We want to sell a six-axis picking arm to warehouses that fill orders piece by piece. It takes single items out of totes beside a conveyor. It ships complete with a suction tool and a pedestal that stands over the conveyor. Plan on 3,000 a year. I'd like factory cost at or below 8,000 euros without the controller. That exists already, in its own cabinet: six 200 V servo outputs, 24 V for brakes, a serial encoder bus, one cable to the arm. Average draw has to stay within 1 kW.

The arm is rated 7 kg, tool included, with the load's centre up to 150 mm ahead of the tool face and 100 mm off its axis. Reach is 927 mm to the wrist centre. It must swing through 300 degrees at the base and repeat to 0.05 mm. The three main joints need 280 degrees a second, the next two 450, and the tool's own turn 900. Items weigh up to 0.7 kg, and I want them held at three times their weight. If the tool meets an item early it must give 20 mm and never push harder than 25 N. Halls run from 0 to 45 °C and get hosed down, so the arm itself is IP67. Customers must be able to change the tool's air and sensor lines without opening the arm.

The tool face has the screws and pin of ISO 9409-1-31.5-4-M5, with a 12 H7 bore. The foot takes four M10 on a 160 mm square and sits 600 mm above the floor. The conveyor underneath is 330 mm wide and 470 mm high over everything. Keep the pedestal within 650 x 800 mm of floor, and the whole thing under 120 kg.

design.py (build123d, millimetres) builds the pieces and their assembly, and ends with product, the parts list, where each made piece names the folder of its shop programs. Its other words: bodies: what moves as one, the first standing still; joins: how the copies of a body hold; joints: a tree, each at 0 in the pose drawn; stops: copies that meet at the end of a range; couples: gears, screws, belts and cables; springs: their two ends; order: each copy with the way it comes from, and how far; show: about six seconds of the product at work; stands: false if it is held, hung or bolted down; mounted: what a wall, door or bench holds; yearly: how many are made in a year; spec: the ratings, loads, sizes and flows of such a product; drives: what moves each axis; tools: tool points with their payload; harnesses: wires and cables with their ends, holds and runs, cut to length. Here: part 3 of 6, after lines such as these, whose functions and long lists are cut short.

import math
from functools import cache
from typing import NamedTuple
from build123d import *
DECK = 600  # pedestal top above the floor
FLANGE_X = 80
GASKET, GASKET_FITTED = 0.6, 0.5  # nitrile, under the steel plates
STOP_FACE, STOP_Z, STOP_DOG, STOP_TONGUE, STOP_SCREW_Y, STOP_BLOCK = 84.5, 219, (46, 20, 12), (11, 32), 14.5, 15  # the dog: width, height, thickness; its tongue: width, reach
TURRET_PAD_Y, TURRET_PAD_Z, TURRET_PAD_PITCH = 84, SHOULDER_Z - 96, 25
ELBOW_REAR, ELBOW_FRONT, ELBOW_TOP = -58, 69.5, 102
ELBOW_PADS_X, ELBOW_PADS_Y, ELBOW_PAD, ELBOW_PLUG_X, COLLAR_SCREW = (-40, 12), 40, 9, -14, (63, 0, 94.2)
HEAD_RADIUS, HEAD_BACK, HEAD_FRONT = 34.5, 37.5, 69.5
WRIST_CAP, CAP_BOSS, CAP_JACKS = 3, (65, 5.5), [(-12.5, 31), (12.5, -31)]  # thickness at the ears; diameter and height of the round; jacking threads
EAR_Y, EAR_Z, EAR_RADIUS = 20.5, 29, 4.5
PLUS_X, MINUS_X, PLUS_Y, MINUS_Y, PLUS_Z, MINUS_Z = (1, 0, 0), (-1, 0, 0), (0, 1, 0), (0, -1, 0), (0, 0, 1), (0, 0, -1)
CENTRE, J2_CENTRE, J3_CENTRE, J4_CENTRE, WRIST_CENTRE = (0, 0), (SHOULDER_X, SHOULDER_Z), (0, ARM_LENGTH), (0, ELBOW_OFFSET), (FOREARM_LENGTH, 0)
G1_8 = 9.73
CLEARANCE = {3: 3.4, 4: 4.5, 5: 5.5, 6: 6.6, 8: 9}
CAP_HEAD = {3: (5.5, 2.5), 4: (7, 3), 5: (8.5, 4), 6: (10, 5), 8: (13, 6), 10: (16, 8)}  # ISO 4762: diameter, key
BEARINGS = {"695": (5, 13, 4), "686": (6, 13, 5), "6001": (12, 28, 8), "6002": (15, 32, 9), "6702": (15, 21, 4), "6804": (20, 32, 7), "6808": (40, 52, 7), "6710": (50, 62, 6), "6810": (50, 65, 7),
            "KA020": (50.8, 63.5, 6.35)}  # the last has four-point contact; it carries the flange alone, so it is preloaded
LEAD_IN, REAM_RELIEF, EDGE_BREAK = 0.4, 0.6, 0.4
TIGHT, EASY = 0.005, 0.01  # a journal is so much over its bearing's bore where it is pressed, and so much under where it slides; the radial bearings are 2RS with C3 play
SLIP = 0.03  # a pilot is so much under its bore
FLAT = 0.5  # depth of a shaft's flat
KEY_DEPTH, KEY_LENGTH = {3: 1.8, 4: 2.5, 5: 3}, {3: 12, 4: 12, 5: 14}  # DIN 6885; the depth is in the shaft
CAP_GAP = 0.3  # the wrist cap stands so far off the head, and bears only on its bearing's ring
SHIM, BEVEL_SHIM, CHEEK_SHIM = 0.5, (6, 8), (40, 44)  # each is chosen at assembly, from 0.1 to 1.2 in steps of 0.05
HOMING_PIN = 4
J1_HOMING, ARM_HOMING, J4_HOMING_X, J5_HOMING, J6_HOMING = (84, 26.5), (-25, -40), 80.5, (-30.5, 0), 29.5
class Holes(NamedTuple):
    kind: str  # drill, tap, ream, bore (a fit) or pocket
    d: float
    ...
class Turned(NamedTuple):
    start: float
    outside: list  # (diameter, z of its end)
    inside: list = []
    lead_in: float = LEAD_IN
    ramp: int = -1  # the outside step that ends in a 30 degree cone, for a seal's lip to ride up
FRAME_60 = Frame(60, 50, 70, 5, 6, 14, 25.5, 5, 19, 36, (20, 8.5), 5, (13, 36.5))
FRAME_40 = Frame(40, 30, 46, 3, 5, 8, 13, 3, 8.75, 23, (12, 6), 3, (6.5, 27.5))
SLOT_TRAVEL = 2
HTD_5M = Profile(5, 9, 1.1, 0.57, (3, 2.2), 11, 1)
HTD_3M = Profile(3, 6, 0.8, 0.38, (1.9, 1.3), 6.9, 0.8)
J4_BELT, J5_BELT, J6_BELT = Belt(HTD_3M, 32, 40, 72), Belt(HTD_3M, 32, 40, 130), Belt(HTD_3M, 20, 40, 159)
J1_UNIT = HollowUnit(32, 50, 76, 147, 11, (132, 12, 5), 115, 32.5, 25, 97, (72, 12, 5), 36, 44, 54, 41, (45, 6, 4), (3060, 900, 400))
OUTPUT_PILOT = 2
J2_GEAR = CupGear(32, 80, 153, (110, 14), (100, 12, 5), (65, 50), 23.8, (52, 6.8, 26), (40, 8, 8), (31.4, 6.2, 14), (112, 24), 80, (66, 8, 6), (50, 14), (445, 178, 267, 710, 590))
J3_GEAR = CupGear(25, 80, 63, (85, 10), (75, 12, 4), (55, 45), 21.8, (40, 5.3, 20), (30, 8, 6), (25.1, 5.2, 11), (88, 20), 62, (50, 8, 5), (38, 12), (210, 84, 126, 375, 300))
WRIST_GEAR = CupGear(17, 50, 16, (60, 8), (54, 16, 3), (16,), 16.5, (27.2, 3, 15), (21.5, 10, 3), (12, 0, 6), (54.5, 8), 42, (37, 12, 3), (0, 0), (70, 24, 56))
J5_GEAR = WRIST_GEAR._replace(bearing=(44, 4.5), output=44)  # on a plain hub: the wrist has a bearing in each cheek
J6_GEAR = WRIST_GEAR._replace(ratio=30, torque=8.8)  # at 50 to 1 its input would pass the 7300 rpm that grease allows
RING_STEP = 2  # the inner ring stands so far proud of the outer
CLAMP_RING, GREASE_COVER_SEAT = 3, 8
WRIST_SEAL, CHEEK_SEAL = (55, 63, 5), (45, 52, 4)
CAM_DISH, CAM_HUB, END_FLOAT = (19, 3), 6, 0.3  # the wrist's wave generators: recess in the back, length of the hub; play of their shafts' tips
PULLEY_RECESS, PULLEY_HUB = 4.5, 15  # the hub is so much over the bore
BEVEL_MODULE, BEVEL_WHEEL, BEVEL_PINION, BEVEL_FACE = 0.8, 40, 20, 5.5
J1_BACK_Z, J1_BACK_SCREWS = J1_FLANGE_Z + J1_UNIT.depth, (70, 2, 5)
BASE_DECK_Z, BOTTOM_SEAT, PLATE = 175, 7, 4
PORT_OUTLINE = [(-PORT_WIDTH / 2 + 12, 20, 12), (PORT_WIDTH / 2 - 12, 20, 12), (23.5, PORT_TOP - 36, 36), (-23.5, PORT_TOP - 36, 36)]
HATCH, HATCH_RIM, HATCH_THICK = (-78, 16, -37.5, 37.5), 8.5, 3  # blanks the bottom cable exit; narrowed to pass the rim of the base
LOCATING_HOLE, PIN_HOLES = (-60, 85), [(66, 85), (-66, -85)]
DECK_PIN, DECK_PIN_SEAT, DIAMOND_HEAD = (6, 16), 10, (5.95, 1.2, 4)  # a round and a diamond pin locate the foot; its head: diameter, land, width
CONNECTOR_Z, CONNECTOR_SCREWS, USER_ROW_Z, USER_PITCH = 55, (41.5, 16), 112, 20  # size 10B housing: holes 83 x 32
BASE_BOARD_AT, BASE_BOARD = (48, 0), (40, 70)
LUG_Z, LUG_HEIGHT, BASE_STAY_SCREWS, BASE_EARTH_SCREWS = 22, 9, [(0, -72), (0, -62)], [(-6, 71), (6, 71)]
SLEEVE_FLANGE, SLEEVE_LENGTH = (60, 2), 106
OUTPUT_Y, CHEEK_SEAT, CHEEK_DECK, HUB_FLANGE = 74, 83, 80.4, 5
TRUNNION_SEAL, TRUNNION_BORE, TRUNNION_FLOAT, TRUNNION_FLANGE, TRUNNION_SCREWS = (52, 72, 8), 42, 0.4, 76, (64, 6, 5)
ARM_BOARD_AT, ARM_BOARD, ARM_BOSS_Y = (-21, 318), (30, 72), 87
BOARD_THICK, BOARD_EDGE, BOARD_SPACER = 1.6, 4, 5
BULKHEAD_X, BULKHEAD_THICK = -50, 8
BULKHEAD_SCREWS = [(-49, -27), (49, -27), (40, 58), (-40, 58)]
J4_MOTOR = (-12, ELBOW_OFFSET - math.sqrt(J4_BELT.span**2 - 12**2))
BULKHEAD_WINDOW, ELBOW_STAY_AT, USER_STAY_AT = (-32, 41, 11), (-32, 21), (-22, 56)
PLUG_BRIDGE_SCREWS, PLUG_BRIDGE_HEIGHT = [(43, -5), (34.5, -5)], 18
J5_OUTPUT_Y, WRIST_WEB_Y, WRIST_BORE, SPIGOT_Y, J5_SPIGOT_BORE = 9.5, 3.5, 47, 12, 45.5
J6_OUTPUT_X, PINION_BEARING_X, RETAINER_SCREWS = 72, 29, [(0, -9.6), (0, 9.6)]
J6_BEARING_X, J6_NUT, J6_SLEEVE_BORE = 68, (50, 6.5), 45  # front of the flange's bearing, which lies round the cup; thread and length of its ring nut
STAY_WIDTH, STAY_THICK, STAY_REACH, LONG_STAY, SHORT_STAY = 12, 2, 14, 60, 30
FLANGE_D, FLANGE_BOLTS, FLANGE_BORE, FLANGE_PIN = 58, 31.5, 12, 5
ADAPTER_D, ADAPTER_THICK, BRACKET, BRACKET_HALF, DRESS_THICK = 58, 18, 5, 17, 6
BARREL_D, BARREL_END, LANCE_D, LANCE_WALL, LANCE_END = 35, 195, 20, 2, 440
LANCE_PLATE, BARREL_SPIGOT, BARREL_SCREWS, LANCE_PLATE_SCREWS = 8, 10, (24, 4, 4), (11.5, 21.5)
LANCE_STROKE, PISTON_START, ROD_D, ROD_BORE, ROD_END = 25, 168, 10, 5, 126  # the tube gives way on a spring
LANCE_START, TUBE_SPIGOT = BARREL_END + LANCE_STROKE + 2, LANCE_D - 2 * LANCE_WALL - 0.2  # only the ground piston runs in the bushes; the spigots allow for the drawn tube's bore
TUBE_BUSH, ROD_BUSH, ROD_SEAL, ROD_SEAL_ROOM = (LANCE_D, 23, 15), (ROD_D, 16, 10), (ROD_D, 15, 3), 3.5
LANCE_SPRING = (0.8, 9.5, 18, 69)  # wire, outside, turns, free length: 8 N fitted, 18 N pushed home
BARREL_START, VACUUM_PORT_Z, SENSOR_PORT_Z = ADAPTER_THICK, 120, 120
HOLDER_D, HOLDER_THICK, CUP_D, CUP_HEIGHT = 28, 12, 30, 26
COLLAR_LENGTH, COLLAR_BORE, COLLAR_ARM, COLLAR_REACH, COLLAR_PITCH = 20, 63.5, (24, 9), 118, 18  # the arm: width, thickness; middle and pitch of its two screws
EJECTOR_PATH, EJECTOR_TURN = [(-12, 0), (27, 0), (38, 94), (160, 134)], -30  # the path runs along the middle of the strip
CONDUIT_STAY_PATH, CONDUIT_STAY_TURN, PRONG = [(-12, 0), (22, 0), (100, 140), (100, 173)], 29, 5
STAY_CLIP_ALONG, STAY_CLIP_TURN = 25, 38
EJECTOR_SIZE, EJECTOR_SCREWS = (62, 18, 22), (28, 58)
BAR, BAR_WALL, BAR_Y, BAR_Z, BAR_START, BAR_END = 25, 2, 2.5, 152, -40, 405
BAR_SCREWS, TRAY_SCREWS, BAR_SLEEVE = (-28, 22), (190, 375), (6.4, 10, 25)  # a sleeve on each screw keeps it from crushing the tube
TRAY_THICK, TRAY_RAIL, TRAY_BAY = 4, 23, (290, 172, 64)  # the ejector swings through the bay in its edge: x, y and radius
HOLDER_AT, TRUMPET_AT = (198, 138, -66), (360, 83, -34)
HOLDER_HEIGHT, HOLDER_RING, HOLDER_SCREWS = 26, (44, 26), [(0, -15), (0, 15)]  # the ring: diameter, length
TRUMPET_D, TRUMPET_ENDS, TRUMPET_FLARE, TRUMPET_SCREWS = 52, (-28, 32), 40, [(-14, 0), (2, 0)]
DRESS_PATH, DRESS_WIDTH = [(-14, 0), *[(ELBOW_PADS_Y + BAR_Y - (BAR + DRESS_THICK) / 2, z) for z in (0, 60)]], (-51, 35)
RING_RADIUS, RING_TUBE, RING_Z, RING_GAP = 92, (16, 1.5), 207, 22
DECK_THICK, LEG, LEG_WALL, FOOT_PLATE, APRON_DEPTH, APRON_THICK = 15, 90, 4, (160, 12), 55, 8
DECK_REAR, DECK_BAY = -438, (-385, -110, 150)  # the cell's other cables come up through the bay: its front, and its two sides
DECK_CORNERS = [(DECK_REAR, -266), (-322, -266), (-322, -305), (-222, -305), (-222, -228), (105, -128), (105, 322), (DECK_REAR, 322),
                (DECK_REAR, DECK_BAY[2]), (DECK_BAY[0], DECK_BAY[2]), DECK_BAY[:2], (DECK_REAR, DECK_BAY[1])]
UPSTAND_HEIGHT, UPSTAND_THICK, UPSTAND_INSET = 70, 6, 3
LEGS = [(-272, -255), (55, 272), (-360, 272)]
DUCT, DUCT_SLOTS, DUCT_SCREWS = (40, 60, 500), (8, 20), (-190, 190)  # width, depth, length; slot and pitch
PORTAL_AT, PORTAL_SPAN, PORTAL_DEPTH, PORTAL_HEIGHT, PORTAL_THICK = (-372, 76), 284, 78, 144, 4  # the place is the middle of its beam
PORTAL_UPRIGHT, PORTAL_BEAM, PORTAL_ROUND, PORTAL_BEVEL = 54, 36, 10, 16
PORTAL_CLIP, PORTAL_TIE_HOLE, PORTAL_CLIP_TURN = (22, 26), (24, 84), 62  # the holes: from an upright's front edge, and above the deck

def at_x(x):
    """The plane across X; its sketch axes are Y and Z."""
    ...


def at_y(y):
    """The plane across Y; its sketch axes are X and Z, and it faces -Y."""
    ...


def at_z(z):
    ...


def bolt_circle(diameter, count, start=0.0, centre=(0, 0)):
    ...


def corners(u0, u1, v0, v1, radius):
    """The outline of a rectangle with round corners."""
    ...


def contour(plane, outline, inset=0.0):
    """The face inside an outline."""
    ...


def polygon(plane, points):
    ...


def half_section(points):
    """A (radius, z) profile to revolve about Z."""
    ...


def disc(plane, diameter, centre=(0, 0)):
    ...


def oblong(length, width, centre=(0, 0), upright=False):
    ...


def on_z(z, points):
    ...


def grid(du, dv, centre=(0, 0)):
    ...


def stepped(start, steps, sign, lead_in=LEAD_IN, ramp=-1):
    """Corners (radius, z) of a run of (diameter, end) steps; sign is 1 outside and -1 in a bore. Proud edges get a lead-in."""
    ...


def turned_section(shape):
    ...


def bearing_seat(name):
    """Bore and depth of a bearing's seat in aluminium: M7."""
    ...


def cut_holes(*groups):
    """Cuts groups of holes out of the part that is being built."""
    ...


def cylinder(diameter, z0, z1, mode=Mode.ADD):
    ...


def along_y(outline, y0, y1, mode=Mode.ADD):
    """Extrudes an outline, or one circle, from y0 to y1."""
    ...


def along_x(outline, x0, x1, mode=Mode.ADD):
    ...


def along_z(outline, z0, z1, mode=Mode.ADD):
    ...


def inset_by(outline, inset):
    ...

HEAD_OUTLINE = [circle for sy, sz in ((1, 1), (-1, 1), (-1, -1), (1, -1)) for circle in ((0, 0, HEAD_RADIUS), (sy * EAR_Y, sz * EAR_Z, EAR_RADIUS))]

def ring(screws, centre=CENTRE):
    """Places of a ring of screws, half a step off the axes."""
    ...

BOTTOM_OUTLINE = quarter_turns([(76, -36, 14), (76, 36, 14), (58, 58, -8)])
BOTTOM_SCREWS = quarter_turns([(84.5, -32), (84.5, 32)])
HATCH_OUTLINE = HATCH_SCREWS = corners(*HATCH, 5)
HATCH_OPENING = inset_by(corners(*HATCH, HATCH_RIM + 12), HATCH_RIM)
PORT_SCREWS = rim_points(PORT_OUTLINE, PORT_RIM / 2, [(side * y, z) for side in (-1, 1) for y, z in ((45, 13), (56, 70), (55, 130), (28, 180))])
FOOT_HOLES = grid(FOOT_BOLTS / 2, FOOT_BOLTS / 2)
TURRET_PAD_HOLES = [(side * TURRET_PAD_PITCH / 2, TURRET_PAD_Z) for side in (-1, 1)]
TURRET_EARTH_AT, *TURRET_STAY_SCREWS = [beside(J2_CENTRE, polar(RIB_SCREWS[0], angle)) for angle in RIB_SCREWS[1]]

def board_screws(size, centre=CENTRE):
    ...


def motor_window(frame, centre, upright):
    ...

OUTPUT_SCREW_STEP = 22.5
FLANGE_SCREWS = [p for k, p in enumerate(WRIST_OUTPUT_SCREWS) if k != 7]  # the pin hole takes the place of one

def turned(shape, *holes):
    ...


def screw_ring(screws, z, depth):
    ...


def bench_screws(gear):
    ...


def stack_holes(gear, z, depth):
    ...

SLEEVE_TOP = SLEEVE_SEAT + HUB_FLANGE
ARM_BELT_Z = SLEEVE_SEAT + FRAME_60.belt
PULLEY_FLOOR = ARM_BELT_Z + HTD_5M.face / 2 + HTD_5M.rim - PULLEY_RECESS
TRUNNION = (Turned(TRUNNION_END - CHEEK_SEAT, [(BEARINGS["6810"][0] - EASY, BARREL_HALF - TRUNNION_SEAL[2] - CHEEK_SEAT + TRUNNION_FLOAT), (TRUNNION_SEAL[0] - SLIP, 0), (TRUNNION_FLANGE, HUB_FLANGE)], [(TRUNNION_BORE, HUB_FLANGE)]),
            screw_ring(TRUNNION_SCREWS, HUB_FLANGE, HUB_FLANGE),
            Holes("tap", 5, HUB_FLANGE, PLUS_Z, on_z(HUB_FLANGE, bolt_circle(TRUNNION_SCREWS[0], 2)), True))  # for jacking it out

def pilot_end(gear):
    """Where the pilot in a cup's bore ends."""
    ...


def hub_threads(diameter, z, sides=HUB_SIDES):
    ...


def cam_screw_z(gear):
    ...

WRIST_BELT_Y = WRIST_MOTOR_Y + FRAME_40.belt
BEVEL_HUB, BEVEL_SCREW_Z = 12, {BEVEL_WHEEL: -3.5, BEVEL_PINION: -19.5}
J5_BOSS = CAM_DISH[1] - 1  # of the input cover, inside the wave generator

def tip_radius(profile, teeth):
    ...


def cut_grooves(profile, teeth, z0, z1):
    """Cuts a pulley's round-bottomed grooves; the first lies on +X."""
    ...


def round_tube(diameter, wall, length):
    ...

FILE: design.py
# ---------------------------------------------------------------- tool flange and lance
FLANGE_THICK, FLANGE_SINK = FLANGE_X - J6_OUTPUT_X, 3.3
FLANGE_THREADS, FLANGE_PIN_AT, ADAPTER_SINK, PLATE_SINK = bolt_circle(FLANGE_BOLTS, 4, 45), (-FLANGE_BOLTS / 2, 0), 5.5, 4.5
FLANGE_RIM, FLANGE_RECESS, FLANGE_KIDNEYS = FLANGE_X - HEAD_FRONT - CAP_BOSS[1] - 0.5, 6.4, (0, 90, 270)  # three screws lie in each kidney
TOOL_FLANGE = (Turned(-FLANGE_THICK - 1.5, [(CHEEK_SEAL[0], -FLANGE_RIM), (FLANGE_D, 0)], [(WRIST_GEAR.output, -FLANGE_THICK), (FLANGE_BORE, 0)]),
               Holes("pocket", HOMING_PIN, FLANGE_RIM, PLUS_Z, [(J6_HOMING, 0, 0)], True),
               Holes("pocket", FLANGE_RECESS, FLANGE_SINK, PLUS_Z, on_z(0, FLANGE_SCREWS[6:8])),
               Holes("drill", CLEARANCE[3], FLANGE_THICK, PLUS_Z, on_z(0, FLANGE_SCREWS), True),
               Holes("tap", 5, FLANGE_THICK, PLUS_Z, on_z(0, FLANGE_THREADS), True),
               Holes("ream", FLANGE_PIN, 6, PLUS_Z, on_z(0, [FLANGE_PIN_AT])))
ADAPTER_TOP = ADAPTER_THICK - LANCE_PLATE
TOOL_ADAPTER = (Turned(-4, [(FLANGE_BORE - SLIP, 0), (ADAPTER_D, ADAPTER_TOP)]),
                Holes("pocket", 10, ADAPTER_SINK, PLUS_Z, on_z(ADAPTER_TOP, FLANGE_THREADS)),
                Holes("drill", CLEARANCE[5], ADAPTER_TOP, PLUS_Z, on_z(ADAPTER_TOP, FLANGE_THREADS), True),
                Holes("ream", FLANGE_PIN + 0.02, ADAPTER_TOP, PLUS_Z, on_z(ADAPTER_TOP, [FLANGE_PIN_AT]), True),
                Holes("bore", BARREL_SPIGOT, 4, PLUS_Z, on_z(ADAPTER_TOP, [CENTRE])),
                Holes("tap", 4, ADAPTER_TOP, PLUS_Z, on_z(ADAPTER_TOP, grid(*LANCE_PLATE_SCREWS)), True))
BARREL_PLATE = (Turned(0, [(ADAPTER_D, LANCE_PLATE)]),  # its z runs toward the flange
                Holes("pocket", 8, PLATE_SINK, PLUS_Z, on_z(LANCE_PLATE, ring(BARREL_SCREWS))),
                screw_ring(BARREL_SCREWS, LANCE_PLATE, LANCE_PLATE),
                Holes("drill", CLEARANCE[4], LANCE_PLATE, PLUS_Z, on_z(LANCE_PLATE, grid(*LANCE_PLATE_SCREWS)), True),
                Holes("ream", FLANGE_PIN + 0.02, LANCE_PLATE, PLUS_Z, on_z(LANCE_PLATE, [FLANGE_PIN_AT]), True),
                Holes("bore", BARREL_SPIGOT, LANCE_PLATE, PLUS_Z, on_z(LANCE_PLATE, [CENTRE]), True))
LANCE_BARREL = Turned(ADAPTER_TOP - 3, [(BARREL_SPIGOT - SLIP, BARREL_START), (BARREL_D, BARREL_END)])
BARREL_THREADS = Holes("tap", 4, 14, MINUS_Z, on_z(BARREL_START, ring(BARREL_SCREWS)))
AIR_WAY, AIR_WAY_START = 11, 78  # the spring lies in it
ROD_BUSH_Z = PISTON_START - LANCE_STROKE - 1 - ROD_BUSH[2]
BARREL_BORE = ROD_BUSH_Z - ROD_SEAL_ROOM, [(ROD_SEAL[1], ROD_BUSH_Z), (ROD_BUSH[1], ROD_BUSH_Z + ROD_BUSH[2]), (LANCE_D + 1, BARREL_END - TUBE_BUSH[2]), (TUBE_BUSH[1], BARREL_END)]
BARREL_SEATS = [(ROD_SEAL[1] / 2, BARREL_BORE[0]), *stepped(*BARREL_BORE, -1)[2:]]
GUIDE_SCREW_Z, PISTON_END = PISTON_START + 5, LANCE_START + 14
GUIDE_SLOT = oblong(LANCE_STROKE + CAP_HEAD[4][0] + 0.2, CAP_HEAD[4][0] + 0.2, (0, GUIDE_SCREW_Z - LANCE_STROKE / 2), True)  # its ends stop the tube
LANCE_PISTON = (Turned(ROD_END, [(ROD_D - SLIP, PISTON_START), (LANCE_D - SLIP, LANCE_START), (TUBE_SPIGOT, PISTON_END)], lead_in=0.6),
                Holes("drill", ROD_BORE, PISTON_END - ROD_END, MINUS_Z, [(0, 0, ROD_END)], True),
                Holes("tap", 4, (LANCE_D - ROD_BORE + 2) / 2, MINUS_Y, [(0, -LANCE_D / 2, GUIDE_SCREW_Z)], True),  # locking compound seals this thread
                Holes("drill", 13, PISTON_END - GUIDE_SCREW_Z - 7, PLUS_Z, [(0, 0, PISTON_END)]))
BARREL_PORTS = [Holes("tap", G1_8, 15, (side, 0, 0), [(side * BARREL_D / 2, 0, z)], True) for side, z in ((1, VACUUM_PORT_Z), (-1, SENSOR_PORT_Z))]
CUP_HOLDER = (Turned(-12, [(TUBE_SPIGOT, 0), (HOLDER_D, HOLDER_THICK)]), Holes("tap", G1_8, 10, PLUS_Z, [(0, 0, HOLDER_THICK)]))
G1_8_CORE = 8.8


def make_tool_flange():
    with BuildPart() as flange:
        add(turned(*TOOL_FLANGE))
        with BuildSketch():
            for middle in FLANGE_KIDNEYS:
                with BuildLine(mode=Mode.PRIVATE) as kidney:
                    CenterArc(CENTRE, WRIST_GEAR.output_screws[0] / 2, middle - OUTPUT_SCREW_STEP, 2 * OUTPUT_SCREW_STEP)
                SlotArc(kidney.wire(), FLANGE_RECESS)
        extrude(amount=FLANGE_SINK, dir=MINUS_Z, mode=Mode.SUBTRACT)
    return flange.part


def make_tool_adapter():
    return turned(*TOOL_ADAPTER)

def make_lance_barrel():
    with BuildPart() as piece:
        revolve(turned_section(LANCE_BARREL), Axis.Z)
        revolve(half_section([(0, AIR_WAY_START), (AIR_WAY / 2, AIR_WAY_START), (AIR_WAY / 2, BARREL_BORE[0]), *BARREL_SEATS, (0, BARREL_END)]), Axis.Z, mode=Mode.SUBTRACT)
        along_y(GUIDE_SLOT, -BARREL_D, 0, Mode.SUBTRACT)
        cut_holes(*BARREL_PORTS, BARREL_THREADS)
    return piece.part


def make_barrel_plate():
    return turned(*BARREL_PLATE)


def make_lance_piston():
    return turned(*LANCE_PISTON)


def make_cup_holder():
    shape, thread = CUP_HOLDER
    return turned(shape, thread._replace(through=True), thread._replace(kind="drill", d=G1_8_CORE, depth=HOLDER_THICK - shape.start))


def make_lance_tube():
    return round_tube(LANCE_D, LANCE_WALL, LANCE_END - LANCE_START)


# ---------------------------------------------------------------- plates and brackets
def plate(face, thick, openings=(), holes=(), edge=0):
    with BuildPart() as piece:
        extrude(face, amount=thick, dir=PLUS_Z)
        for opening in openings:
            extrude(opening, amount=thick, dir=PLUS_Z, mode=Mode.SUBTRACT)
        if edge:
            chamfer(piece.faces().filter_by(Axis.Z).edges(), edge)
        if holes:
            cut_holes(*holes)
    return piece.part


def flat(outline):
    return contour(Plane.XY, outline)


def discs(diameter, points):
    return [disc(Plane.XY, diameter, point[:2]) for point in points]


def tapped(size, thick, points):
    return Holes("tap", size, thick, PLUS_Z, on_z(thick, points), True)


def motor_plate_threads(frame):
    return [tapped(frame.screw, frame.plate, bolt_circle(frame.bolts, 4, 45))]


def motor_plate(frame):
    """The slots set the belt's tension"""
    along, across = frame.ears
    with BuildSketch() as sketch:
        Rectangle(frame.side + 2, frame.side + 2)
        Rectangle(2 * (along + SLOT_TRAVEL + 5), 2 * across + 11)
        fillet(sketch.vertices(), 2)
        Circle(frame.pilot / 2 + 0.15, mode=Mode.SUBTRACT)
        with Locations(*grid(along, across)):
            SlotCenterToCenter(2 * SLOT_TRAVEL, CLEARANCE[4], mode=Mode.SUBTRACT)
    return plate(sketch.face(), frame.plate, holes=motor_plate_threads(frame))


def make_large_motor_plate():
    return motor_plate(FRAME_60)


def make_small_motor_plate():
    return motor_plate(FRAME_40)


def clamp_ring(gear):
    """Spreads the screws' load over the flexspline's boss"""
    return plate(disc(Plane.XY, gear.boss[0] + 4), CLAMP_RING, discs(gear.boss[2] - 3, [CENTRE]) + discs(CLEARANCE[gear.boss_screws[2]], ring(gear.boss_screws)))


def make_j2_clamp_ring():
    return clamp_ring(J2_GEAR)


def make_j3_clamp_ring():
    return clamp_ring(J3_GEAR)


STOP_SINK, STOP_SCREWS = 7.5, [(side * STOP_SCREW_Y, 0) for side in (-1, 1)]
STOP_DOG_HOLES = [Holes("pocket", 14, STOP_SINK, PLUS_Z, on_z(STOP_DOG[2], STOP_SCREWS)), Holes("drill", 8.4, STOP_DOG[2], PLUS_Z, on_z(STOP_DOG[2], STOP_SCREWS), True)]


def make_stop_dog():
    (width, height, thick), (tongue, reach) = STOP_DOG, STOP_TONGUE
    with BuildSketch() as sketch:
        RectangleRounded(width, height, 2)
        Rectangle(tongue, reach, align=(Align.CENTER, Align.MAX))
        fillet(sketch.vertices().sort_by_distance((0, -height / 2, 0))[:2], 4)
    return plate(sketch.face(), thick, holes=STOP_DOG_HOLES)


BULKHEAD_OUTLINE = [(*at, 7) for at in (BULKHEAD_SCREWS[0], (-30, -36), (10, -36), *BULKHEAD_SCREWS[1:])]
BULKHEAD_LIP = BULKHEAD_THICK - BEARINGS["6804"][2]
BULKHEAD_HOLES = [Holes("bore", *bearing_seat("6804"), PLUS_Z, on_z(BULKHEAD_THICK, [J4_CENTRE])),
                  Holes("pocket", 29, BULKHEAD_LIP, PLUS_Z, on_z(BULKHEAD_LIP, [J4_CENTRE]), True),
                  Holes("drill", CLEARANCE[4], BULKHEAD_THICK, PLUS_Z, on_z(BULKHEAD_THICK, BULKHEAD_SCREWS), True),
                  tapped(4, BULKHEAD_THICK, grid(*FRAME_40.ears[::-1], J4_MOTOR) + [ELBOW_STAY_AT, USER_STAY_AT, *PLUG_BRIDGE_SCREWS])]


def make_j4_bulkhead():
    """Carries the J4 motor and the tail bearing of its hollow shaft"""
    openings = [flat(motor_window(FRAME_40, J4_MOTOR, True)), *discs(2 * BULKHEAD_WINDOW[2], [BULKHEAD_WINDOW])]
    return plate(flat(BULKHEAD_OUTLINE), BULKHEAD_THICK, openings, BULKHEAD_HOLES)


BASE_SOCKET_AT, BASE_AIR_AT, CELL_Z, CELL = (40, USER_ROW_Z), [(-40, USER_ROW_Z + dz) for dz in (-12, 6)], 166, (14.5, 50)
CLIP_BAND, CLIP_WIDTH, CLIP_TAB = 1.5, 12, 8
CONNECTOR_WINDOW, INNER_EARTH_AT, RING_TERMINAL = (65, 35), (42, 90), 0.8
EARTH_POST = (7, 10)  # a blind press-in standoff: diameter, length


def clip_reach(diameter):
    """From the axis of what a P-clip holds to its screw."""
    return diameter / 2 + CLIP_BAND + CLIP_TAB - 2


CONNECTOR_PLATE_HOLES = [tapped(4, PLATE, grid(*CONNECTOR_SCREWS, (0, CONNECTOR_Z)) + [(0, CELL_Z - clip_reach(CELL[0]))]), tapped(G1_8, PLATE, BASE_AIR_AT), tapped(12, PLATE, [BASE_SOCKET_AT]),
                         Holes("ream", EARTH_POST[0] - SLIP, PLATE, PLUS_Z, on_z(PLATE, [INNER_EARTH_AT]), True)]
BOTTOM_PLATE_HOLES = [tapped(3, PLATE, board_screws(BASE_BOARD, BASE_BOARD_AT))]


def make_connector_plate():
    window = corners(-CONNECTOR_WINDOW[0] / 2, CONNECTOR_WINDOW[0] / 2, CONNECTOR_Z - CONNECTOR_WINDOW[1] / 2, CONNECTOR_Z + CONNECTOR_WINDOW[1] / 2, 3)
    return plate(flat(PORT_OUTLINE), PLATE, [flat(window), *discs(CLEARANCE[4], PORT_SCREWS)], CONNECTOR_PLATE_HOLES)


def make_bottom_plate():
    return plate(flat(inset_by(BOTTOM_OUTLINE, 0.5)), PLATE, [flat(HATCH_OPENING), *discs(CLEARANCE[4], BOTTOM_SCREWS + HATCH_SCREWS)], BOTTOM_PLATE_HOLES)


HATCH_THREADS = tapped(4, HATCH_THICK, HATCH_SCREWS)


def make_bottom_hatch():
    return plate(flat(HATCH_OUTLINE), HATCH_THICK, holes=[HATCH_THREADS])


def make_hatch_gasket():
    return plate(flat(HATCH_OUTLINE), GASKET, [flat(HATCH_OPENING), *discs(CLEARANCE[4], HATCH_SCREWS)])


CAP_SEAL_Z = CAP_BOSS[1] - CHEEK_SEAL[2]
CAP_SHAPE = Turned(J6_BEARING_X - HEAD_FRONT, [(BEARINGS["KA020"][1] - SLIP, CAP_GAP), (82, WRIST_CAP), CAP_BOSS], [(60, -0.5), (J6_GEAR.bearing[0] + 1, 0.9), (CHEEK_SEAL[1], CAP_BOSS[1])])
CAP_HOLES = [Holes("drill", CLEARANCE[3], WRIST_CAP, PLUS_Z, on_z(WRIST_CAP, grid(EAR_Y, EAR_Z)), True),
             Holes("pocket", 4, CAP_BOSS[1] - WRIST_CAP, PLUS_Z, on_z(CAP_BOSS[1], CAP_JACKS)), tapped(3, WRIST_CAP, CAP_JACKS),
             Holes("ream", HOMING_PIN, 2.5, PLUS_Z, [(0, J6_HOMING, CAP_BOSS[1])])]


def make_wrist_cap():
    """Clamps the outer ring of the flange's bearing, and holds the lip seal that runs on the flange."""
    with BuildPart() as cap:
        revolve(turned_section(CAP_SHAPE), Axis.Z)
        along_z(HEAD_OUTLINE, CAP_SHAPE.start, CAP_BOSS[1], Mode.INTERSECT)
        cut_holes(*CAP_HOLES)
    return cap.part


COLLAR_TIP = corners(0, COLLAR_REACH + BRACKET_HALF, -COLLAR_ARM[0] / 2, COLLAR_ARM[0] / 2, 6)[1:3]
COLLAR_ROOTS = [(HEAD_RADIUS + 2.5, side * (COLLAR_ARM[0] / 2 + 6), -6) for side in (-1, 1)]
COLLAR_OUTLINE = [COLLAR_ROOTS[0], *COLLAR_TIP, COLLAR_ROOTS[1], *HEAD_OUTLINE[1:]]
COLLAR_HOLES = [Holes("bore", CAP_BOSS[0] + 0.3, CAP_BOSS[1] - WRIST_CAP + 0.5, MINUS_Z, on_z(0, [CENTRE])),
                Holes("drill", CLEARANCE[3], COLLAR_LENGTH, MINUS_Z, on_z(0, grid(EAR_Y, EAR_Z)), True),
                Holes("tap", 5, COLLAR_ARM[1], MINUS_Z, on_z(COLLAR_LENGTH - COLLAR_ARM[1], bolt_circle(COLLAR_PITCH, 2, 0, (COLLAR_REACH, 0))), True)]


def make_wrist_collar():
    """Sits on the wrist cap, round the flange; its arm is stepped to pass over the fork."""
    with BuildPart() as collar:
        along_z(COLLAR_OUTLINE, 0, COLLAR_LENGTH)
        cylinder(COLLAR_BORE, 0, COLLAR_LENGTH, Mode.SUBTRACT)
        with Locations((HEAD_RADIUS, 0)):
            Box(COLLAR_REACH, 2 * HEAD_RADIUS, COLLAR_LENGTH - COLLAR_ARM[1], align=(Align.MIN, Align.CENTER, Align.MIN), mode=Mode.SUBTRACT)
        cut_holes(*COLLAR_HOLES)
    return collar.part


def strip(path, thick, y0, y1, holes=()):
    """A bent strip along a path in XZ; holes are (leg, distance along it, y, diameter)."""
    with BuildPart() as piece:
        with BuildLine(at_y((y0 + y1) / 2)) as middle:
            FilletPolyline(*path, radius=(BEND_RADIUS + 0.5) * thick)
        start = leg(path, 0, 0, 1)
        with BuildSketch(Plane(start.origin + Vector(0, (y0 + y1) / 2), PLUS_Y, start.x_dir)):
            Rectangle(y1 - y0, thick)
        sweep(path=middle.wire())
        for k, along, y, d in holes:
            with Locations(leg(path, k, 0, 1).location * Pos(along, y)):
                Cylinder(d / 2, 2 * thick, mode=Mode.SUBTRACT)
    return piece.part


def leg(path, k, thick, side):
    """The upper (1) or lower (-1) face of a strip's leg, with x along it."""
    way = (Vector(path[k + 1][0], 0, path[k + 1][1]) - Vector(path[k][0], 0, path[k][1])).normalized()
    return Plane((path[k][0], 0, path[k][1]), way, way.cross(Vector(PLUS_Y)) * side).offset(thick / 2)


def stay(length, reach=STAY_REACH, holes=(0,)):
    """An angle that the harness is tied to"""
    middle = STAY_THICK / 2
    return [(-6, middle), (reach + middle, middle), (reach + middle, length)], STAY_THICK, -STAY_WIDTH / 2, STAY_WIDTH / 2, [(0, 6 + x, 0, 5.2) for x in holes]


def root_holes(path, turn):
    """The two holes by which a strip is screwed to the wrist collar."""
    return [(0, x - path[0][0], y, CLEARANCE[5]) for x, y in bolt_circle(COLLAR_PITCH, 2, 90 - turn)]


BEND_RADIUS = 1.25  # inside, in thicknesses
EJECTOR_BRACKET = EJECTOR_PATH, BRACKET, -BRACKET_HALF, BRACKET_HALF, [*root_holes(EJECTOR_PATH, EJECTOR_TURN), *[(2, along, 0, CLEARANCE[4]) for along in EJECTOR_SCREWS]]
CONDUIT_STAY = CONDUIT_STAY_PATH, BRACKET, -BRACKET_HALF, BRACKET_HALF, [*root_holes(CONDUIT_STAY_PATH, CONDUIT_STAY_TURN), (2, STAY_CLIP_ALONG, 0, CLEARANCE[6])]
STAY_SLOT, STAY_SLOT_CORNER, STAY_TIP = (18, 144), 8, 10  # the slot starts and ends so far along the slanted leg
BASE_STAY_REACH = 66
BASE_STAY_STRIP = stay(40, BASE_STAY_REACH, (0, BASE_STAY_SCREWS[1][1] - BASE_STAY_SCREWS[0][1]))
PLUG_BRIDGE = ([(-6, STAY_THICK / 2), (20, STAY_THICK / 2), (20, PLUG_BRIDGE_HEIGHT), (72, PLUG_BRIDGE_HEIGHT)], STAY_THICK, -STAY_WIDTH / 2, STAY_WIDTH / 2,
               [(0, 6 + PLUG_BRIDGE_SCREWS[0][0] - y, 0, CLEARANCE[4]) for y, _ in PLUG_BRIDGE_SCREWS])
DRESS_BRACKET = (DRESS_PATH, DRESS_THICK, -DRESS_WIDTH[1], -DRESS_WIDTH[0],
                 [(0, -DRESS_PATH[0][0], -x, CLEARANCE[8]) for x in ELBOW_PADS_X] + [(1, BAR_Z - ELBOW_TOP - DRESS_THICK / 2, -x, CLEARANCE[6]) for x in BAR_SCREWS])
PORTAL = ([(-PORTAL_SPAN / 2, PORTAL_DEPTH), (-PORTAL_SPAN / 2, 0), (PORTAL_SPAN / 2, 0), (PORTAL_SPAN / 2, PORTAL_DEPTH)], PORTAL_THICK, 0, PORTAL_HEIGHT,
          [*[(2, PORTAL_DEPTH - along, z, CLEARANCE[6]) for along, z in (PORTAL_CLIP, PORTAL_TIE_HOLE)], (0, *PORTAL_TIE_HOLE, CLEARANCE[6])])


def make_long_harness_stay():
    return strip(*stay(LONG_STAY))


def make_short_harness_stay():
    return strip(*stay(SHORT_STAY))


def make_base_harness_stay():
    return strip(*BASE_STAY_STRIP)


TURRET_STAY_SIZE, TIE_SLOT, TIE_SLOTS = (37, 9), (4.5, 2), (17.5, 25)  # it passes the cable bush with both bundles tied on


def make_turret_harness_stay():
    length, width = TURRET_STAY_SIZE
    openings = [*discs(CLEARANCE[4], [CENTRE, (math.dist(*TURRET_STAY_SCREWS), 0)]), *[flat(oblong(*TIE_SLOT, (x, 0), upright=True)) for x in TIE_SLOTS]]
    return plate(flat(oblong(length, width, ((length - width) / 2, 0))), STAY_THICK, openings)


def make_plug_bridge():
    """Keeps the wrist's plug pairs off the J4 belt"""
    return strip(*PLUG_BRIDGE)


def make_ejector_bracket():
    return strip(*EJECTOR_BRACKET)


def make_conduit_stay():
    """Two thin prongs, joined at the tip, where the conduit's last clip is bolted."""
    with BuildPart() as fork:
        add(strip(*CONDUIT_STAY))
        fillet(fork.edges().filter_by(Axis.X).group_by(Axis.Z)[-1], STAY_TIP)
        slot = corners(*STAY_SLOT, PRONG - BRACKET_HALF, BRACKET_HALF - PRONG, STAY_SLOT_CORNER)
        extrude(contour(leg(CONDUIT_STAY_PATH, 1, 0, 1), slot), amount=BRACKET, both=True, mode=Mode.SUBTRACT)
    return fork.part


def make_dress_bracket():
    return strip(*DRESS_BRACKET)


def make_cable_portal():
    """A beam on edge, with an upright folded forward at each end."""
    with BuildPart() as portal:
        add(strip(*PORTAL))
        chamfer(portal.edges().filter_by(Axis.X).group_by(Axis.Z)[-1].group_by(Axis.Y)[-1], PORTAL_BEVEL)
        along_x(corners(-30, PORTAL_HEIGHT - PORTAL_BEAM, -30, PORTAL_DEPTH - PORTAL_UPRIGHT, PORTAL_ROUND), -PORTAL_SPAN, PORTAL_SPAN, Mode.SUBTRACT)
    return portal.part


def make_dress_bar():
    with BuildPart() as bar:
        with BuildSketch(at_x(BAR_START)):
            Rectangle(BAR, BAR)
            Rectangle(BAR - 2 * BAR_WALL, BAR - 2 * BAR_WALL, mode=Mode.SUBTRACT)
        extrude(amount=BAR_END - BAR_START)
        cut_holes(*BAR_HOLES)
    return bar.part


BAR_HOLES = [Holes("drill", d, BAR_WALL, out, at, True) for side, d in ((1, CLEARANCE[6]), (-1, BAR_SLEEVE[1] + 0.2))
             for out, at in (((0, -side, 0), [(x, -side * BAR / 2, 0) for x in BAR_SCREWS]), ((0, 0, side), [(x, 0, side * BAR / 2) for x in TRAY_SCREWS]))]
TRAY_SEATS = [Pos(x, y) * Rot(0, 0, turn) for x, y, turn in (HOLDER_AT, TRUMPET_AT)]
TRAY_FITTINGS = [("Conduit holder", HOLDER_SCREWS), ("Conduit trumpet", TRUMPET_SCREWS)]


def make_dress_tray():
    """A plate on the bar, under the conduit's holder and trumpet."""
    bolts = [(x, BAR_Y) for x in TRAY_SCREWS]
    outline = [*[(*at, BAR / 2) for at in bolts], (*TRUMPET_AT[:2], TRAY_RAIL), (*TRAY_BAY[:2], -TRAY_BAY[2]), (*HOLDER_AT[:2], TRAY_RAIL)]
    threads = [tuple((place * Pos(*at)).position)[:2] for place, (_, points) in zip(TRAY_SEATS, TRAY_FITTINGS) for at in points]
    return plate(flat(outline), TRAY_THICK, [*discs(CLEARANCE[6], bolts), *discs(CLEARANCE[5], threads)])


def make_guide_bow():
    """Two make the ring that the conduit wraps on as the turret turns; it is open at the stop dog."""
    with BuildPart() as hoop:
        with BuildSketch(Plane.XZ.rotated((0, 0, RING_GAP))):
            with Locations((RING_RADIUS, 0)):
                Circle(RING_TUBE[0] / 2)
                Circle(RING_TUBE[0] / 2 - RING_TUBE[1], mode=Mode.SUBTRACT)
        revolve(axis=Axis.Z, revolution_arc=180 - RING_GAP)
    return hoop.part


LUG_THICK, LUG_DROP = 8, TURRET_PAD_Z - RING_Z - RING_TUBE[0] / 2


def make_ring_lug():
    outline = [(-12, 3 - LUG_DROP, 3), (12, 3 - LUG_DROP, 3), (TURRET_PAD_PITCH / 2, 0, 11), (-TURRET_PAD_PITCH / 2, 0, 11)]
    return plate(flat(outline), LUG_THICK, discs(CLEARANCE[6], [(x, 0) for x, _ in TURRET_PAD_HOLES]))


# ---------------------------------------------------------------- pedestal
GUSSET_FROM, GUSSET_TO = Vector(DECK_CORNERS[4]) + Vector(6, 18), Vector(DECK_CORNERS[5]) + Vector(-10, 13)
APRON_X, APRON_Y = DECK_CORNERS[5][0] - 4 - APRON_THICK, (GUSSET_TO.Y + 1, LEGS[1][1] - LEG / 2)
LEG_LENGTH, LEG_CORNER = DECK - DECK_THICK - FOOT_PLATE[1], 8
DECK_EARTH_AT = (-196, -85)
DECK_HOLES = [tapped(10, DECK_THICK, FOOT_HOLES), tapped(6, DECK_THICK, [DECK_EARTH_AT]), Holes("ream", DECK_PIN[0], DECK_THICK, PLUS_Z, on_z(DECK_THICK, PIN_HOLES), True)]
DUCT_AT = (-LEG / 2, DUCT[0] / 2 + LEG_CORNER - LEG / 2, LEG_LENGTH - 1 - DUCT[2] / 2)
LEG_THREADS = Holes("tap", 5, LEG_WALL, MINUS_X, [(*DUCT_AT[:2], DUCT_AT[2] + z) for z in DUCT_SCREWS], True)


def make_pedestal_deck():
    """The bottom plate, with its board, and the J1 motor come out through the opening under the base"""
    with BuildSketch() as deck:
        Polygon(*DECK_CORNERS, align=None)
        for k, corner in enumerate(DECK_CORNERS):
            fillet(deck.vertices().sort_by_distance((*corner, 0))[0], 40 if k == 4 else 10)
    return plate(deck.face(), DECK_THICK, [flat(inset_by(BOTTOM_OUTLINE, -1))], DECK_HOLES, EDGE_BREAK)


def make_deck_upstand():
    """The upturned rear edge keeps the cables on the deck where they turn into the duct."""
    length = DECK_BAY[1] - DECK_CORNERS[0][1] - 2 * UPSTAND_INSET
    with BuildSketch() as upstand:
        Rectangle(length, UPSTAND_HEIGHT, align=Align.MIN)
        fillet(upstand.vertices().group_by(Axis.Y)[-1].sort_by(Axis.X)[-1], UPSTAND_HEIGHT - 20)
        fillet(upstand.vertices().group_by(Axis.Y)[-1].sort_by(Axis.X)[0], 10)
    return plate(upstand.face(), UPSTAND_THICK)


def make_pedestal_gusset():
    length = round((GUSSET_TO - GUSSET_FROM).length)
    return plate(polygon(Plane.XY, [(0, 0), (0, -10), (length, -APRON_DEPTH), (length, 0)]), APRON_THICK, edge=EDGE_BREAK)


def make_pedestal_apron():
    length = APRON_Y[1] - APRON_Y[0]
    return plate(polygon(Plane.XY, [(0, 0), (0, -APRON_DEPTH), (length, -APRON_DEPTH), (length, 0)]), APRON_THICK, edge=EDGE_BREAK)


def make_pedestal_leg():
    with BuildPart() as post:
        with BuildSketch():
            RectangleRounded(LEG, LEG, LEG_CORNER)
            RectangleRounded(LEG - 2 * LEG_WALL, LEG - 2 * LEG_WALL, LEG_CORNER - LEG_WALL, mode=Mode.SUBTRACT)
        extrude(amount=LEG_LENGTH)
        cut_holes(LEG_THREADS)
    return post.part


def make_pedestal_foot():
    """With holes for four M12 floor anchors"""
    half = FOOT_PLATE[0] / 2
    return plate(flat(corners(-half, half, -half, half, 10)), FOOT_PLATE[1], discs(14, grid(half - 19, half - 19)))


# ---------------------------------------------------------------- boards
def bare_board(size):
    return plate(flat(corners(-size[0] / 2, size[0] / 2, -size[1] / 2, size[1] / 2, 2)), BOARD_THICK, discs(3.2, board_screws(size)))


def make_battery_board():
    return bare_board(BASE_BOARD)


def make_encoder_junction_board():
    return bare_board(ARM_BOARD)


# ---------------------------------------------------------------- bought: servo motors
def motor_section(frame):
    """Square, with the corners relieved for the flange's screws."""
    with BuildSketch() as section:
        Rectangle(frame.side, frame.side)
        with PolarLocations(frame.bolts / 2 + 5, 4, 45):
            SlotCenterToCenter(10, CAP_HEAD[frame.screw][0] + 1.5, mode=Mode.SUBTRACT)
    return section.face()


def make_motor_stator(motor):
    frame, length = motor.frame, motor.lengths[0]
    with BuildPart() as stator:
        extrude(motor_section(frame), amount=length, dir=MINUS_Z)
        along_z(corners(-frame.side / 2, frame.side / 2, -frame.side / 2, frame.side / 2, 4), -frame.flange, 0)
        cylinder(frame.pilot, 0, 2.5)
        cylinder(frame.rotor + 1, 6 - length, -6, Mode.SUBTRACT)
        Hole(frame.shaft / 2 + 0.03)
        cut_holes(Holes("drill", CLEARANCE[frame.screw], frame.flange, PLUS_Z, on_z(0, bolt_circle(frame.bolts, 4, 45))))
    return stator.part


def make_motor_rotor(motor):
    frame, (stator, brake, _) = motor.frame, motor.lengths
    with BuildPart() as rotor:
        cylinder(frame.shaft, 1 - stator - brake, frame.shaft_length)
        chamfer(rotor.edges().filter_by(GeomType.CIRCLE), LEAD_IN)
        cylinder(frame.rotor, frame.side / 5 - stator, -frame.side / 5)
        root, length = frame.shaft / 2 - KEY_DEPTH[frame.key], min(KEY_LENGTH[frame.key], frame.shaft_length - 5)
        along_y(oblong(length, frame.key, (0, frame.shaft_length - 0.5 - length / 2), True), root, root + frame.key)  # key
    return rotor.part


def make_motor_brake(motor):
    with BuildPart() as brake:
        extrude(at_z(-motor.lengths[0]) * motor_section(motor.frame), amount=motor.lengths[1], dir=MINUS_Z)
        cylinder(motor.frame.shaft + 0.6, -sum(motor.lengths), 0, Mode.SUBTRACT)
    return brake.part


POWER_PLUG = {FRAME_60: ("Mini-Fit 2x3", 13.8, 9.6, 9), FRAME_40: ("Micro-Fit 2x3", 9.9, 6.9, 6)}  # name, width, height, depth
ENCODER_PLUG = ("JST GH 6", 8.8, 4.2, 3)


def socket_z(motor):
    return motor.lengths[2] / 2 - sum(motor.lengths)


def make_motor_encoder(motor):
    """The encoder's cap, with the keyed sockets for power and signal on its +X face."""
    frame, (face, pitch), end = motor.frame, motor.frame.sockets, -sum(motor.lengths)
    with BuildPart() as cap:
        cylinder(frame.side - 4, end, end + motor.lengths[2])
        chamfer(cap.edges().sort_by(Axis.Z)[0], 1.5)
        split(bisect_by=at_x(face), keep=Keep.BOTTOM)
        for y, (_, width, height, depth) in ((pitch, POWER_PLUG[frame]), (-pitch, ENCODER_PLUG)):
            with Locations((face, y, socket_z(motor))):
                Box(2 * depth, width + 0.3, height + 0.3, mode=Mode.SUBTRACT)
    return cap.part


# ---------------------------------------------------------------- bought: reducers, bearings, seals
def make_unit_housing(unit):
    with BuildPart() as case:
        cylinder(unit.body, -unit.depth, unit.face - OUTPUT_PILOT - 1)
        chamfer(case.edges().filter_by(GeomType.CIRCLE), 0.8)
        cylinder(unit.flange, 0, unit.thick)
        cut_holes(screw_ring(unit.screws, unit.thick, unit.thick))
        cylinder(unit.output + 0.1, 2, unit.face, Mode.SUBTRACT)
        Hole(unit.shaft / 2 + 0.25 + 0.2 * unit.end_side)
        if unit.end_side > 0:  # seat and threads for a cable sleeve
            cylinder(SLEEVE_FLANGE[0] + 0.6, -unit.depth, SLEEVE_FLANGE[1] - unit.depth, Mode.SUBTRACT)
            cut_holes(J1_BACK_THREADS)
    return case.part


def threads_in(screws, z, out, depth=None):
    return Holes("drill", screws[2], depth or 2 * screws[2], out, on_z(z, ring(screws)))


J1_BACK_THREADS = threads_in(J1_BACK_SCREWS, -J1_UNIT.depth, MINUS_Z)


def end_threads(unit):
    return threads_in(unit.end_screws, unit.end_z, (0, 0, unit.end_side), abs(unit.end_z) - unit.depth - 0.6)


def make_unit_output(unit):
    with BuildPart() as output:
        cylinder(unit.output, 2.1, unit.face)
        chamfer(output.edges().filter_by(GeomType.CIRCLE), 0.5)
        cut_holes(threads_in(unit.output_screws, unit.face, PLUS_Z))
        Hole(unit.shaft / 2 + 0.25 - 0.2 * unit.end_side)
    return output.part


def make_unit_input(unit):
    with BuildPart() as shaft:
        cylinder(unit.shaft, *((3 - unit.depth, unit.end_z) if unit.end_side > 0 else (unit.end_z, unit.face - 1)))
        cylinder(unit.end, *sorted((unit.end_z, unit.end_side * (unit.depth + 0.1))))
        cut_holes(end_threads(unit))
        Hole(unit.bore / 2)
    return shaft.part


def teeth_diameter(gear):
    return 2.54 * gear.size


def spline_threads(gear):
    return Holes("drill", gear.screws[2], gear.spline[1], PLUS_Z, on_z(gear.spline_z, bench_screws(gear)))


def make_circular_spline(gear):
    """Its fine teeth are drawn as a smooth bore."""
    shape = Turned(gear.seat_z, [(gear.spline[0], gear.spline_z)], [(teeth_diameter(gear) + 0.2, gear.spline_z)])
    return turned(shape, screw_ring(gear.screws, gear.spline_z, gear.spline[1]), spline_threads(gear))


def make_flexspline(gear):
    r, wall, top, (boss, thick, bore) = teeth_diameter(gear) / 2 - 0.1, 0.03 * gear.size, -gear.bearing[1], gear.boss
    with BuildPart() as cup:
        revolve(half_section([(bore / 2, top), (boss / 2, top), (boss / 2, top - 0.5), (r - 2, top - 0.5), (r, top - 2.5), (r, gear.seat_z + 0.3), (r - wall, gear.seat_z + 0.3), (r - wall, top - 2.5 - wall / 2),
                              (r - 2 - wall / 2, top - 0.5 - wall), (boss / 2, top - 0.5 - wall), (boss / 2, top - thick), (bore / 2, top - thick)]), Axis.Z)
        cut_holes(screw_ring(gear.boss_screws, top, thick))
    return cup.part


def cut_keyway(bore, key):
    """Cuts a hub's keyway on +Y."""
    Box(key, bore / 2 + key - KEY_DEPTH[key] + 0.3, 200, align=(Align.CENTER, Align.MIN, Align.CENTER), mode=Mode.SUBTRACT)


def cam_threads(gear):
    return [] if gear.recess[0] else hub_threads(gear.hub[0], cam_screw_z(gear))


def make_wave_generator(gear, key=0):
    hub, beyond, bore = gear.hub
    rim = teeth_diameter(gear) - 0.06 * gear.size - 0.3
    with BuildPart() as cam:
        cylinder(rim, gear.seat_z + 0.3, gear.spline_z)
        for z in (gear.seat_z, gear.spline_z - 1):  # between the races of its thin bearing
            extrude(disc(at_z(z), 0.9 * rim) - disc(at_z(z), 0.83 * rim), amount=1.3, dir=PLUS_Z, mode=Mode.SUBTRACT)
        if key:
            cylinder(hub, gear.seat_z - beyond, gear.spline_z)
            cylinder(bore, gear.seat_z - beyond, 0, Mode.SUBTRACT)
            cut_keyway(bore, key)
        else:  # dished behind, with a hub for the set screws inside the cup
            cylinder(hub, gear.spline_z, gear.spline_z + CAM_HUB)
            cylinder(CAM_DISH[0], gear.seat_z, gear.seat_z + CAM_DISH[1], Mode.SUBTRACT)
            cylinder(bore, gear.seat_z, 0, Mode.SUBTRACT)
            cut_holes(*cam_threads(gear))
    return cam.part


def roller_screw_z(gear):
    return -RING_STEP - gear.screws[2] - 0.2


def make_roller_outer_ring(gear, seal):
    size, holes = gear.screws[2], stack_holes(gear, -RING_STEP, gear.bearing[1])
    bore = [(gear.output + 0.1, -RING_STEP - seal[2]), (seal[1], -RING_STEP)]
    return turned(Turned(-gear.bearing[1], [(gear.bearing[0], -RING_STEP)], bore), holes._replace(d=CAP_HEAD[size][0] + 0.4, depth=size + 0.2), holes)


def roller_threads(gear):
    return threads_in(gear.output_screws, 0, PLUS_Z, 13), threads_in(gear.boss_screws, -gear.bearing[1], MINUS_Z, gear.bearing[1] - gear.recess[1])

def make_roller_inner_ring(gear):
    shape = Turned(pilot_end(gear), [(gear.boss[2] - EASY, -gear.bearing[1]), (gear.output, 0)], [(gear.boss[2] - 4, -gear.recess[1]), (gear.recess[0], 0)])
    return turned(shape, *roller_threads(gear))


def make_bearing_ring(name, outer):
    """The row of balls is drawn as a ridge on the inner ring, in a groove of the outer."""
    bore, outside, width = BEARINGS[name]
    race, ball = bore + 0.32 * (outside - bore), 0.16 * (outside - bore)
    with BuildPart() as part:
        add(turned(Turned(0, [(outside if outer else race, width)], [(race + 0.06 if outer else bore, width)])))
        revolve(disc(Plane.XZ, ball + 0.06 * outer, (race / 2, width / 2)), Axis.Z, mode=Mode.SUBTRACT if outer else Mode.ADD)
    return part.part


def make_shaft_seal(bore, outside, width):
    """Its open side, toward the grease, is z = 0."""
    section = [(1, 0), (1, 1), (0.15, 1), (0.15, 0.55), (0, 0.4), (0, 0.25), (0.35, 0.1), (0.35, 0.75), (0.7, 0.75), (0.7, 0)]
    with BuildPart() as seal:
        revolve(half_section([((bore + u * (outside - bore)) / 2, v * width) for u, v in section]), Axis.Z)
    return seal.part


def make_rod_seal(bore, outside, width, flare=0.3):
    """A U-cup; both lips, at z = 0, are drawn free."""
    inner, outer = bore / 2, outside / 2
    with BuildPart() as seal:
        revolve(half_section([(inner - flare, 0), (inner + 0.3, 0), (inner + 0.8, width / 2), (outer - 0.8, width / 2), (outer - 0.3, 0), (outer + flare, 0),
                              (outer, width / 2), (outer, width), (inner, width), (inner, width / 2)]), Axis.Z)
    return seal.part


def make_o_ring(bore, cord):
    with BuildPart() as o_ring:
        Torus((bore + cord) / 2, cord / 2)
    return o_ring.part


def make_sealing_cap(outside, width):
    with BuildPart() as cap:
        cylinder(outside, 0, width)
        cylinder(outside - 3, 1.5, width, Mode.SUBTRACT)
    return cap.part


def make_bush(bore, outside, length):
    return round_tube(outside, (outside - bore) / 2, length)


def make_cable_bush():
    """Lines a trunnion's bore; its collar lies on z = 0."""
    with BuildPart() as bush:
        cylinder(TRUNNION_BORE, TRUNNION[0].start - HUB_FLANGE - 1, 0)
        cylinder(TRUNNION_BORE + 5, 0, 1.5)
        Hole(TRUNNION_BORE / 2 - 1.5)
        fillet(bush.edges().filter_by(GeomType.CIRCLE).group_by(SortBy.RADIUS)[0], 1.2)
    return bush.part


LANCE_SPRING_FITTED = ROD_END - AIR_WAY_START


def make_lance_spring():
    wire, outside, turns, _ = LANCE_SPRING
    with BuildPart() as spring:
        with BuildLine() as coil:
            Helix((LANCE_SPRING_FITTED - wire) / turns, LANCE_SPRING_FITTED - wire, (outside - wire) / 2, (0, 0, wire / 2))
        with BuildSketch(Plane(coil.line @ 0, z_dir=coil.line % 0)):
            Circle(wire / 2)
        sweep(path=coil.line, is_frenet=True)
    return spring.part


# ---------------------------------------------------------------- bought: belts, pulleys, bevel gears
def make_belt(belt):
    """Round the large pulley at the origin and the small one on -X; a tooth lies on +X."""
    profile, large, small = belt.profile, belt.radius(belt.large), belt.radius(belt.small)
    wrap = math.pi / 2 + math.asin((large - small) / belt.span)
    run = belt.span * math.sin(wrap)

    def point(s, height):
        length = profile.pitch * belt.teeth
        s = (s + length / 2) % length - length / 2
        straight = min(max(abs(s) - large * wrap, 0), run)
        if straight < run:
            angle = min(abs(s) / large, wrap)
            x, y = (large + height) * math.cos(angle) - straight * math.sin(wrap), (large + height) * math.sin(angle) + straight * math.cos(wrap)
        else:
            angle = wrap + (abs(s) - large * wrap - run) / small
            x, y = (small + height) * math.cos(angle) - belt.span, (small + height) * math.sin(angle)
        return x, math.copysign(y, s)

    (width, depth), land = profile.groove, 0.03 - profile.land
    tooth = [(-0.48 * width, land), (-0.26 * width, land - 0.86 * depth), (0.26 * width, land - 0.86 * depth), (0.48 * width, land)]
    with BuildPart() as loop:
        extrude(flat([(0, 0, large + profile.back), (-belt.span, 0, small + profile.back)]), amount=profile.width / 2, both=True)
        inside = polygon(at_z(-profile.width), [point(k * profile.pitch + s, height) for k in range(belt.teeth) for s, height in tooth])
        extrude(inside, amount=2 * profile.width, dir=PLUS_Z, clean=False, mode=Mode.SUBTRACT)
    return loop.part


MOTOR_HUB, HUB_SCREW_Z = (28, -13.5), -10


def pulley_set_screw(profile, teeth, bore):
    """Keeps a motor's pulley in place along its key: in the hub of the large ones, and through the teeth of the small."""
    size, z, radius = (4, HUB_SCREW_Z, MOTOR_HUB[0] / 2) if profile is HTD_5M else (3, 0, tip_radius(profile, teeth))
    return Holes("drill", size, radius - bore / 2 + 1, PLUS_X, [(radius, 0, z)])


def toothed_wheel(profile, teeth):
    """Adds a pulley with one flange, below; the belt's middle is z = 0."""
    tip, half = tip_radius(profile, teeth), profile.face / 2
    cylinder(2 * tip, -half, half + profile.rim)
    cut_grooves(profile, teeth, -half, half + profile.rim)
    cylinder(2 * tip + 4, -half - profile.rim, -half)


def make_motor_pulley(profile, teeth, frame):
    with BuildPart() as pulley:
        toothed_wheel(profile, teeth)
        cylinder(2 * tip_radius(profile, teeth) + 4, profile.face / 2, profile.face / 2 + profile.rim)
        if frame is FRAME_60:
            cylinder(*MOTOR_HUB, -profile.face / 2)
        cut_holes(pulley_set_screw(profile, teeth, frame.shaft))
        Hole(frame.shaft / 2)
        cut_keyway(frame.shaft, frame.key)
    return pulley.part


def keyed_pulley_thread(shaft):
    """For the set screw that locks the hub on its shaft, square to the key."""
    radius = (BEARINGS[shaft.bearing][0] + PULLEY_HUB) / 2
    return Holes("drill", 4, radius - shaft.end / 2 + 1, PLUS_X, [(radius, 0, HUB_SCREW_Z)])


# The driven pulleys have no outer flange, so a belt slides on from the side.
def make_keyed_pulley(shaft):
    bore, foot = BEARINGS[shaft.bearing][0], SLEEVE_TOP - ARM_BELT_Z
    with BuildPart() as pulley:
        toothed_wheel(HTD_5M, shaft.belt.large)
        cylinder(bore + PULLEY_HUB, foot + 0.5, -HTD_5M.face / 2)
        cylinder(bore + 5, foot, 0)  # land for the bearing's inner ring
        cylinder(bore + 7, PULLEY_FLOOR - ARM_BELT_Z, HTD_5M.face, Mode.SUBTRACT)
        cut_holes(keyed_pulley_thread(shaft))
        Hole(shaft.end / 2)
        cut_keyway(shaft.end, shaft.keys[1])
    return pulley.part


WRIST_PULLEY_THREADS = hub_threads(2 * tip_radius(HTD_3M, J5_BELT.large), 0)


def make_wrist_pulley():
    with BuildPart() as pulley:
        toothed_wheel(HTD_3M, J5_BELT.large)
        cylinder(8, J5_OUTPUT_Y - J5_GEAR.seat_z - J5_BOSS + BEARINGS["686"][2] - WRIST_BELT_Y, 0)  # land for the bearing's inner ring
        cut_holes(*WRIST_PULLEY_THREADS)
        Hole(3)
    return pulley.part


TAIL_BEARING_Z = 5.5


def make_j4_pulley():
    """With a D bore, and a hub that carries the cable tube's tail bearing."""
    (outside, width), bore = bearing_seat("6702"), BEARINGS["6804"][0] - SLIP
    with BuildPart() as pulley:
        toothed_wheel(HTD_3M, J4_BELT.large)
        cylinder(outside + 6, 0, TAIL_BEARING_Z + width)
        cylinder(outside, TAIL_BEARING_Z, TAIL_BEARING_Z + width, Mode.SUBTRACT)
        with BuildSketch():
            Circle(bore / 2)
            with Locations((-FLAT, 0)):
                Rectangle(bore, bore + 1, mode=Mode.INTERSECT)
        extrude(amount=TAIL_BEARING_Z, both=True, mode=Mode.SUBTRACT)
    return pulley.part


def bevel_threads(teeth):
    return hub_threads(BEVEL_HUB, BEVEL_SCREW_Z[teeth], (PLUS_X, MINUS_Y))


def make_bevel_gear(teeth, mate):
    """Straight teeth, 20 degrees; the cone's apex is the origin and the gear lies below it."""
    m, pressure = BEVEL_MODULE, math.radians(20)
    pitch_point = Vector(m * teeth / 2, 0, -m * mate / 2)
    back = Plane(pitch_point, Vector(mate, 0, teeth).normalized(), pitch_point.normalized())
    virtual, toe = pitch_point.length * teeth / mate, 1 - BEVEL_FACE / pitch_point.length

    def half_width(height):
        angle = math.acos(min(1, virtual * math.cos(pressure) / (virtual + height)))
        return (virtual + height) * ((math.pi * m / 4 - 0.03) / virtual + math.tan(pressure) - pressure - math.tan(angle) + angle)

    def tooth_section(scale):
        flanks = [[back.from_local_coords((h, side * half_width(h))) * scale for h in (-1.5 * m, 0, m)] for side in (-1, 1)]
        return Wire([Edge.make_three_point_arc(*flanks[0]), Edge.make_line(flanks[0][2], flanks[1][2]), Edge.make_three_point_arc(*flanks[1][::-1]), Edge.make_line(flanks[1][0], flanks[0][0])])

    root = back.from_local_coords((-1.25 * m, 0))
    heel, front = root * 1.01, root * (toe - 0.01)
    if teeth > mate:
        body = [(0, -0.5), (BEVEL_HUB / 2, -0.5), (BEVEL_HUB / 2, front.Z), (front.X, front.Z), (heel.X, heel.Z), (heel.X - 1, heel.Z - 2), (4, heel.Z - 2), (4, SHIM - SPIGOT_Y), (0, SHIM - SPIGOT_Y)]
    else:
        body = [(0, front.Z), (front.X, front.Z), (heel.X, heel.Z), (BEVEL_HUB / 2, heel.Z - 0.6), (BEVEL_HUB / 2, -22), (4, -22), (4, SHIM - PINION_BEARING_X), (0, SHIM - PINION_BEARING_X)]
    with BuildPart() as gear:
        revolve(half_section(body), Axis.Z)
        with PolarLocations(0, teeth, 180 / teeth if teeth > mate else 0):
            add(Solid.make_loft([tooth_section(1), tooth_section(toe)], ruled=True))
        cylinder(6, -PINION_BEARING_X, 0, Mode.SUBTRACT)
        cut_holes(*bevel_threads(teeth))
    return gear.part
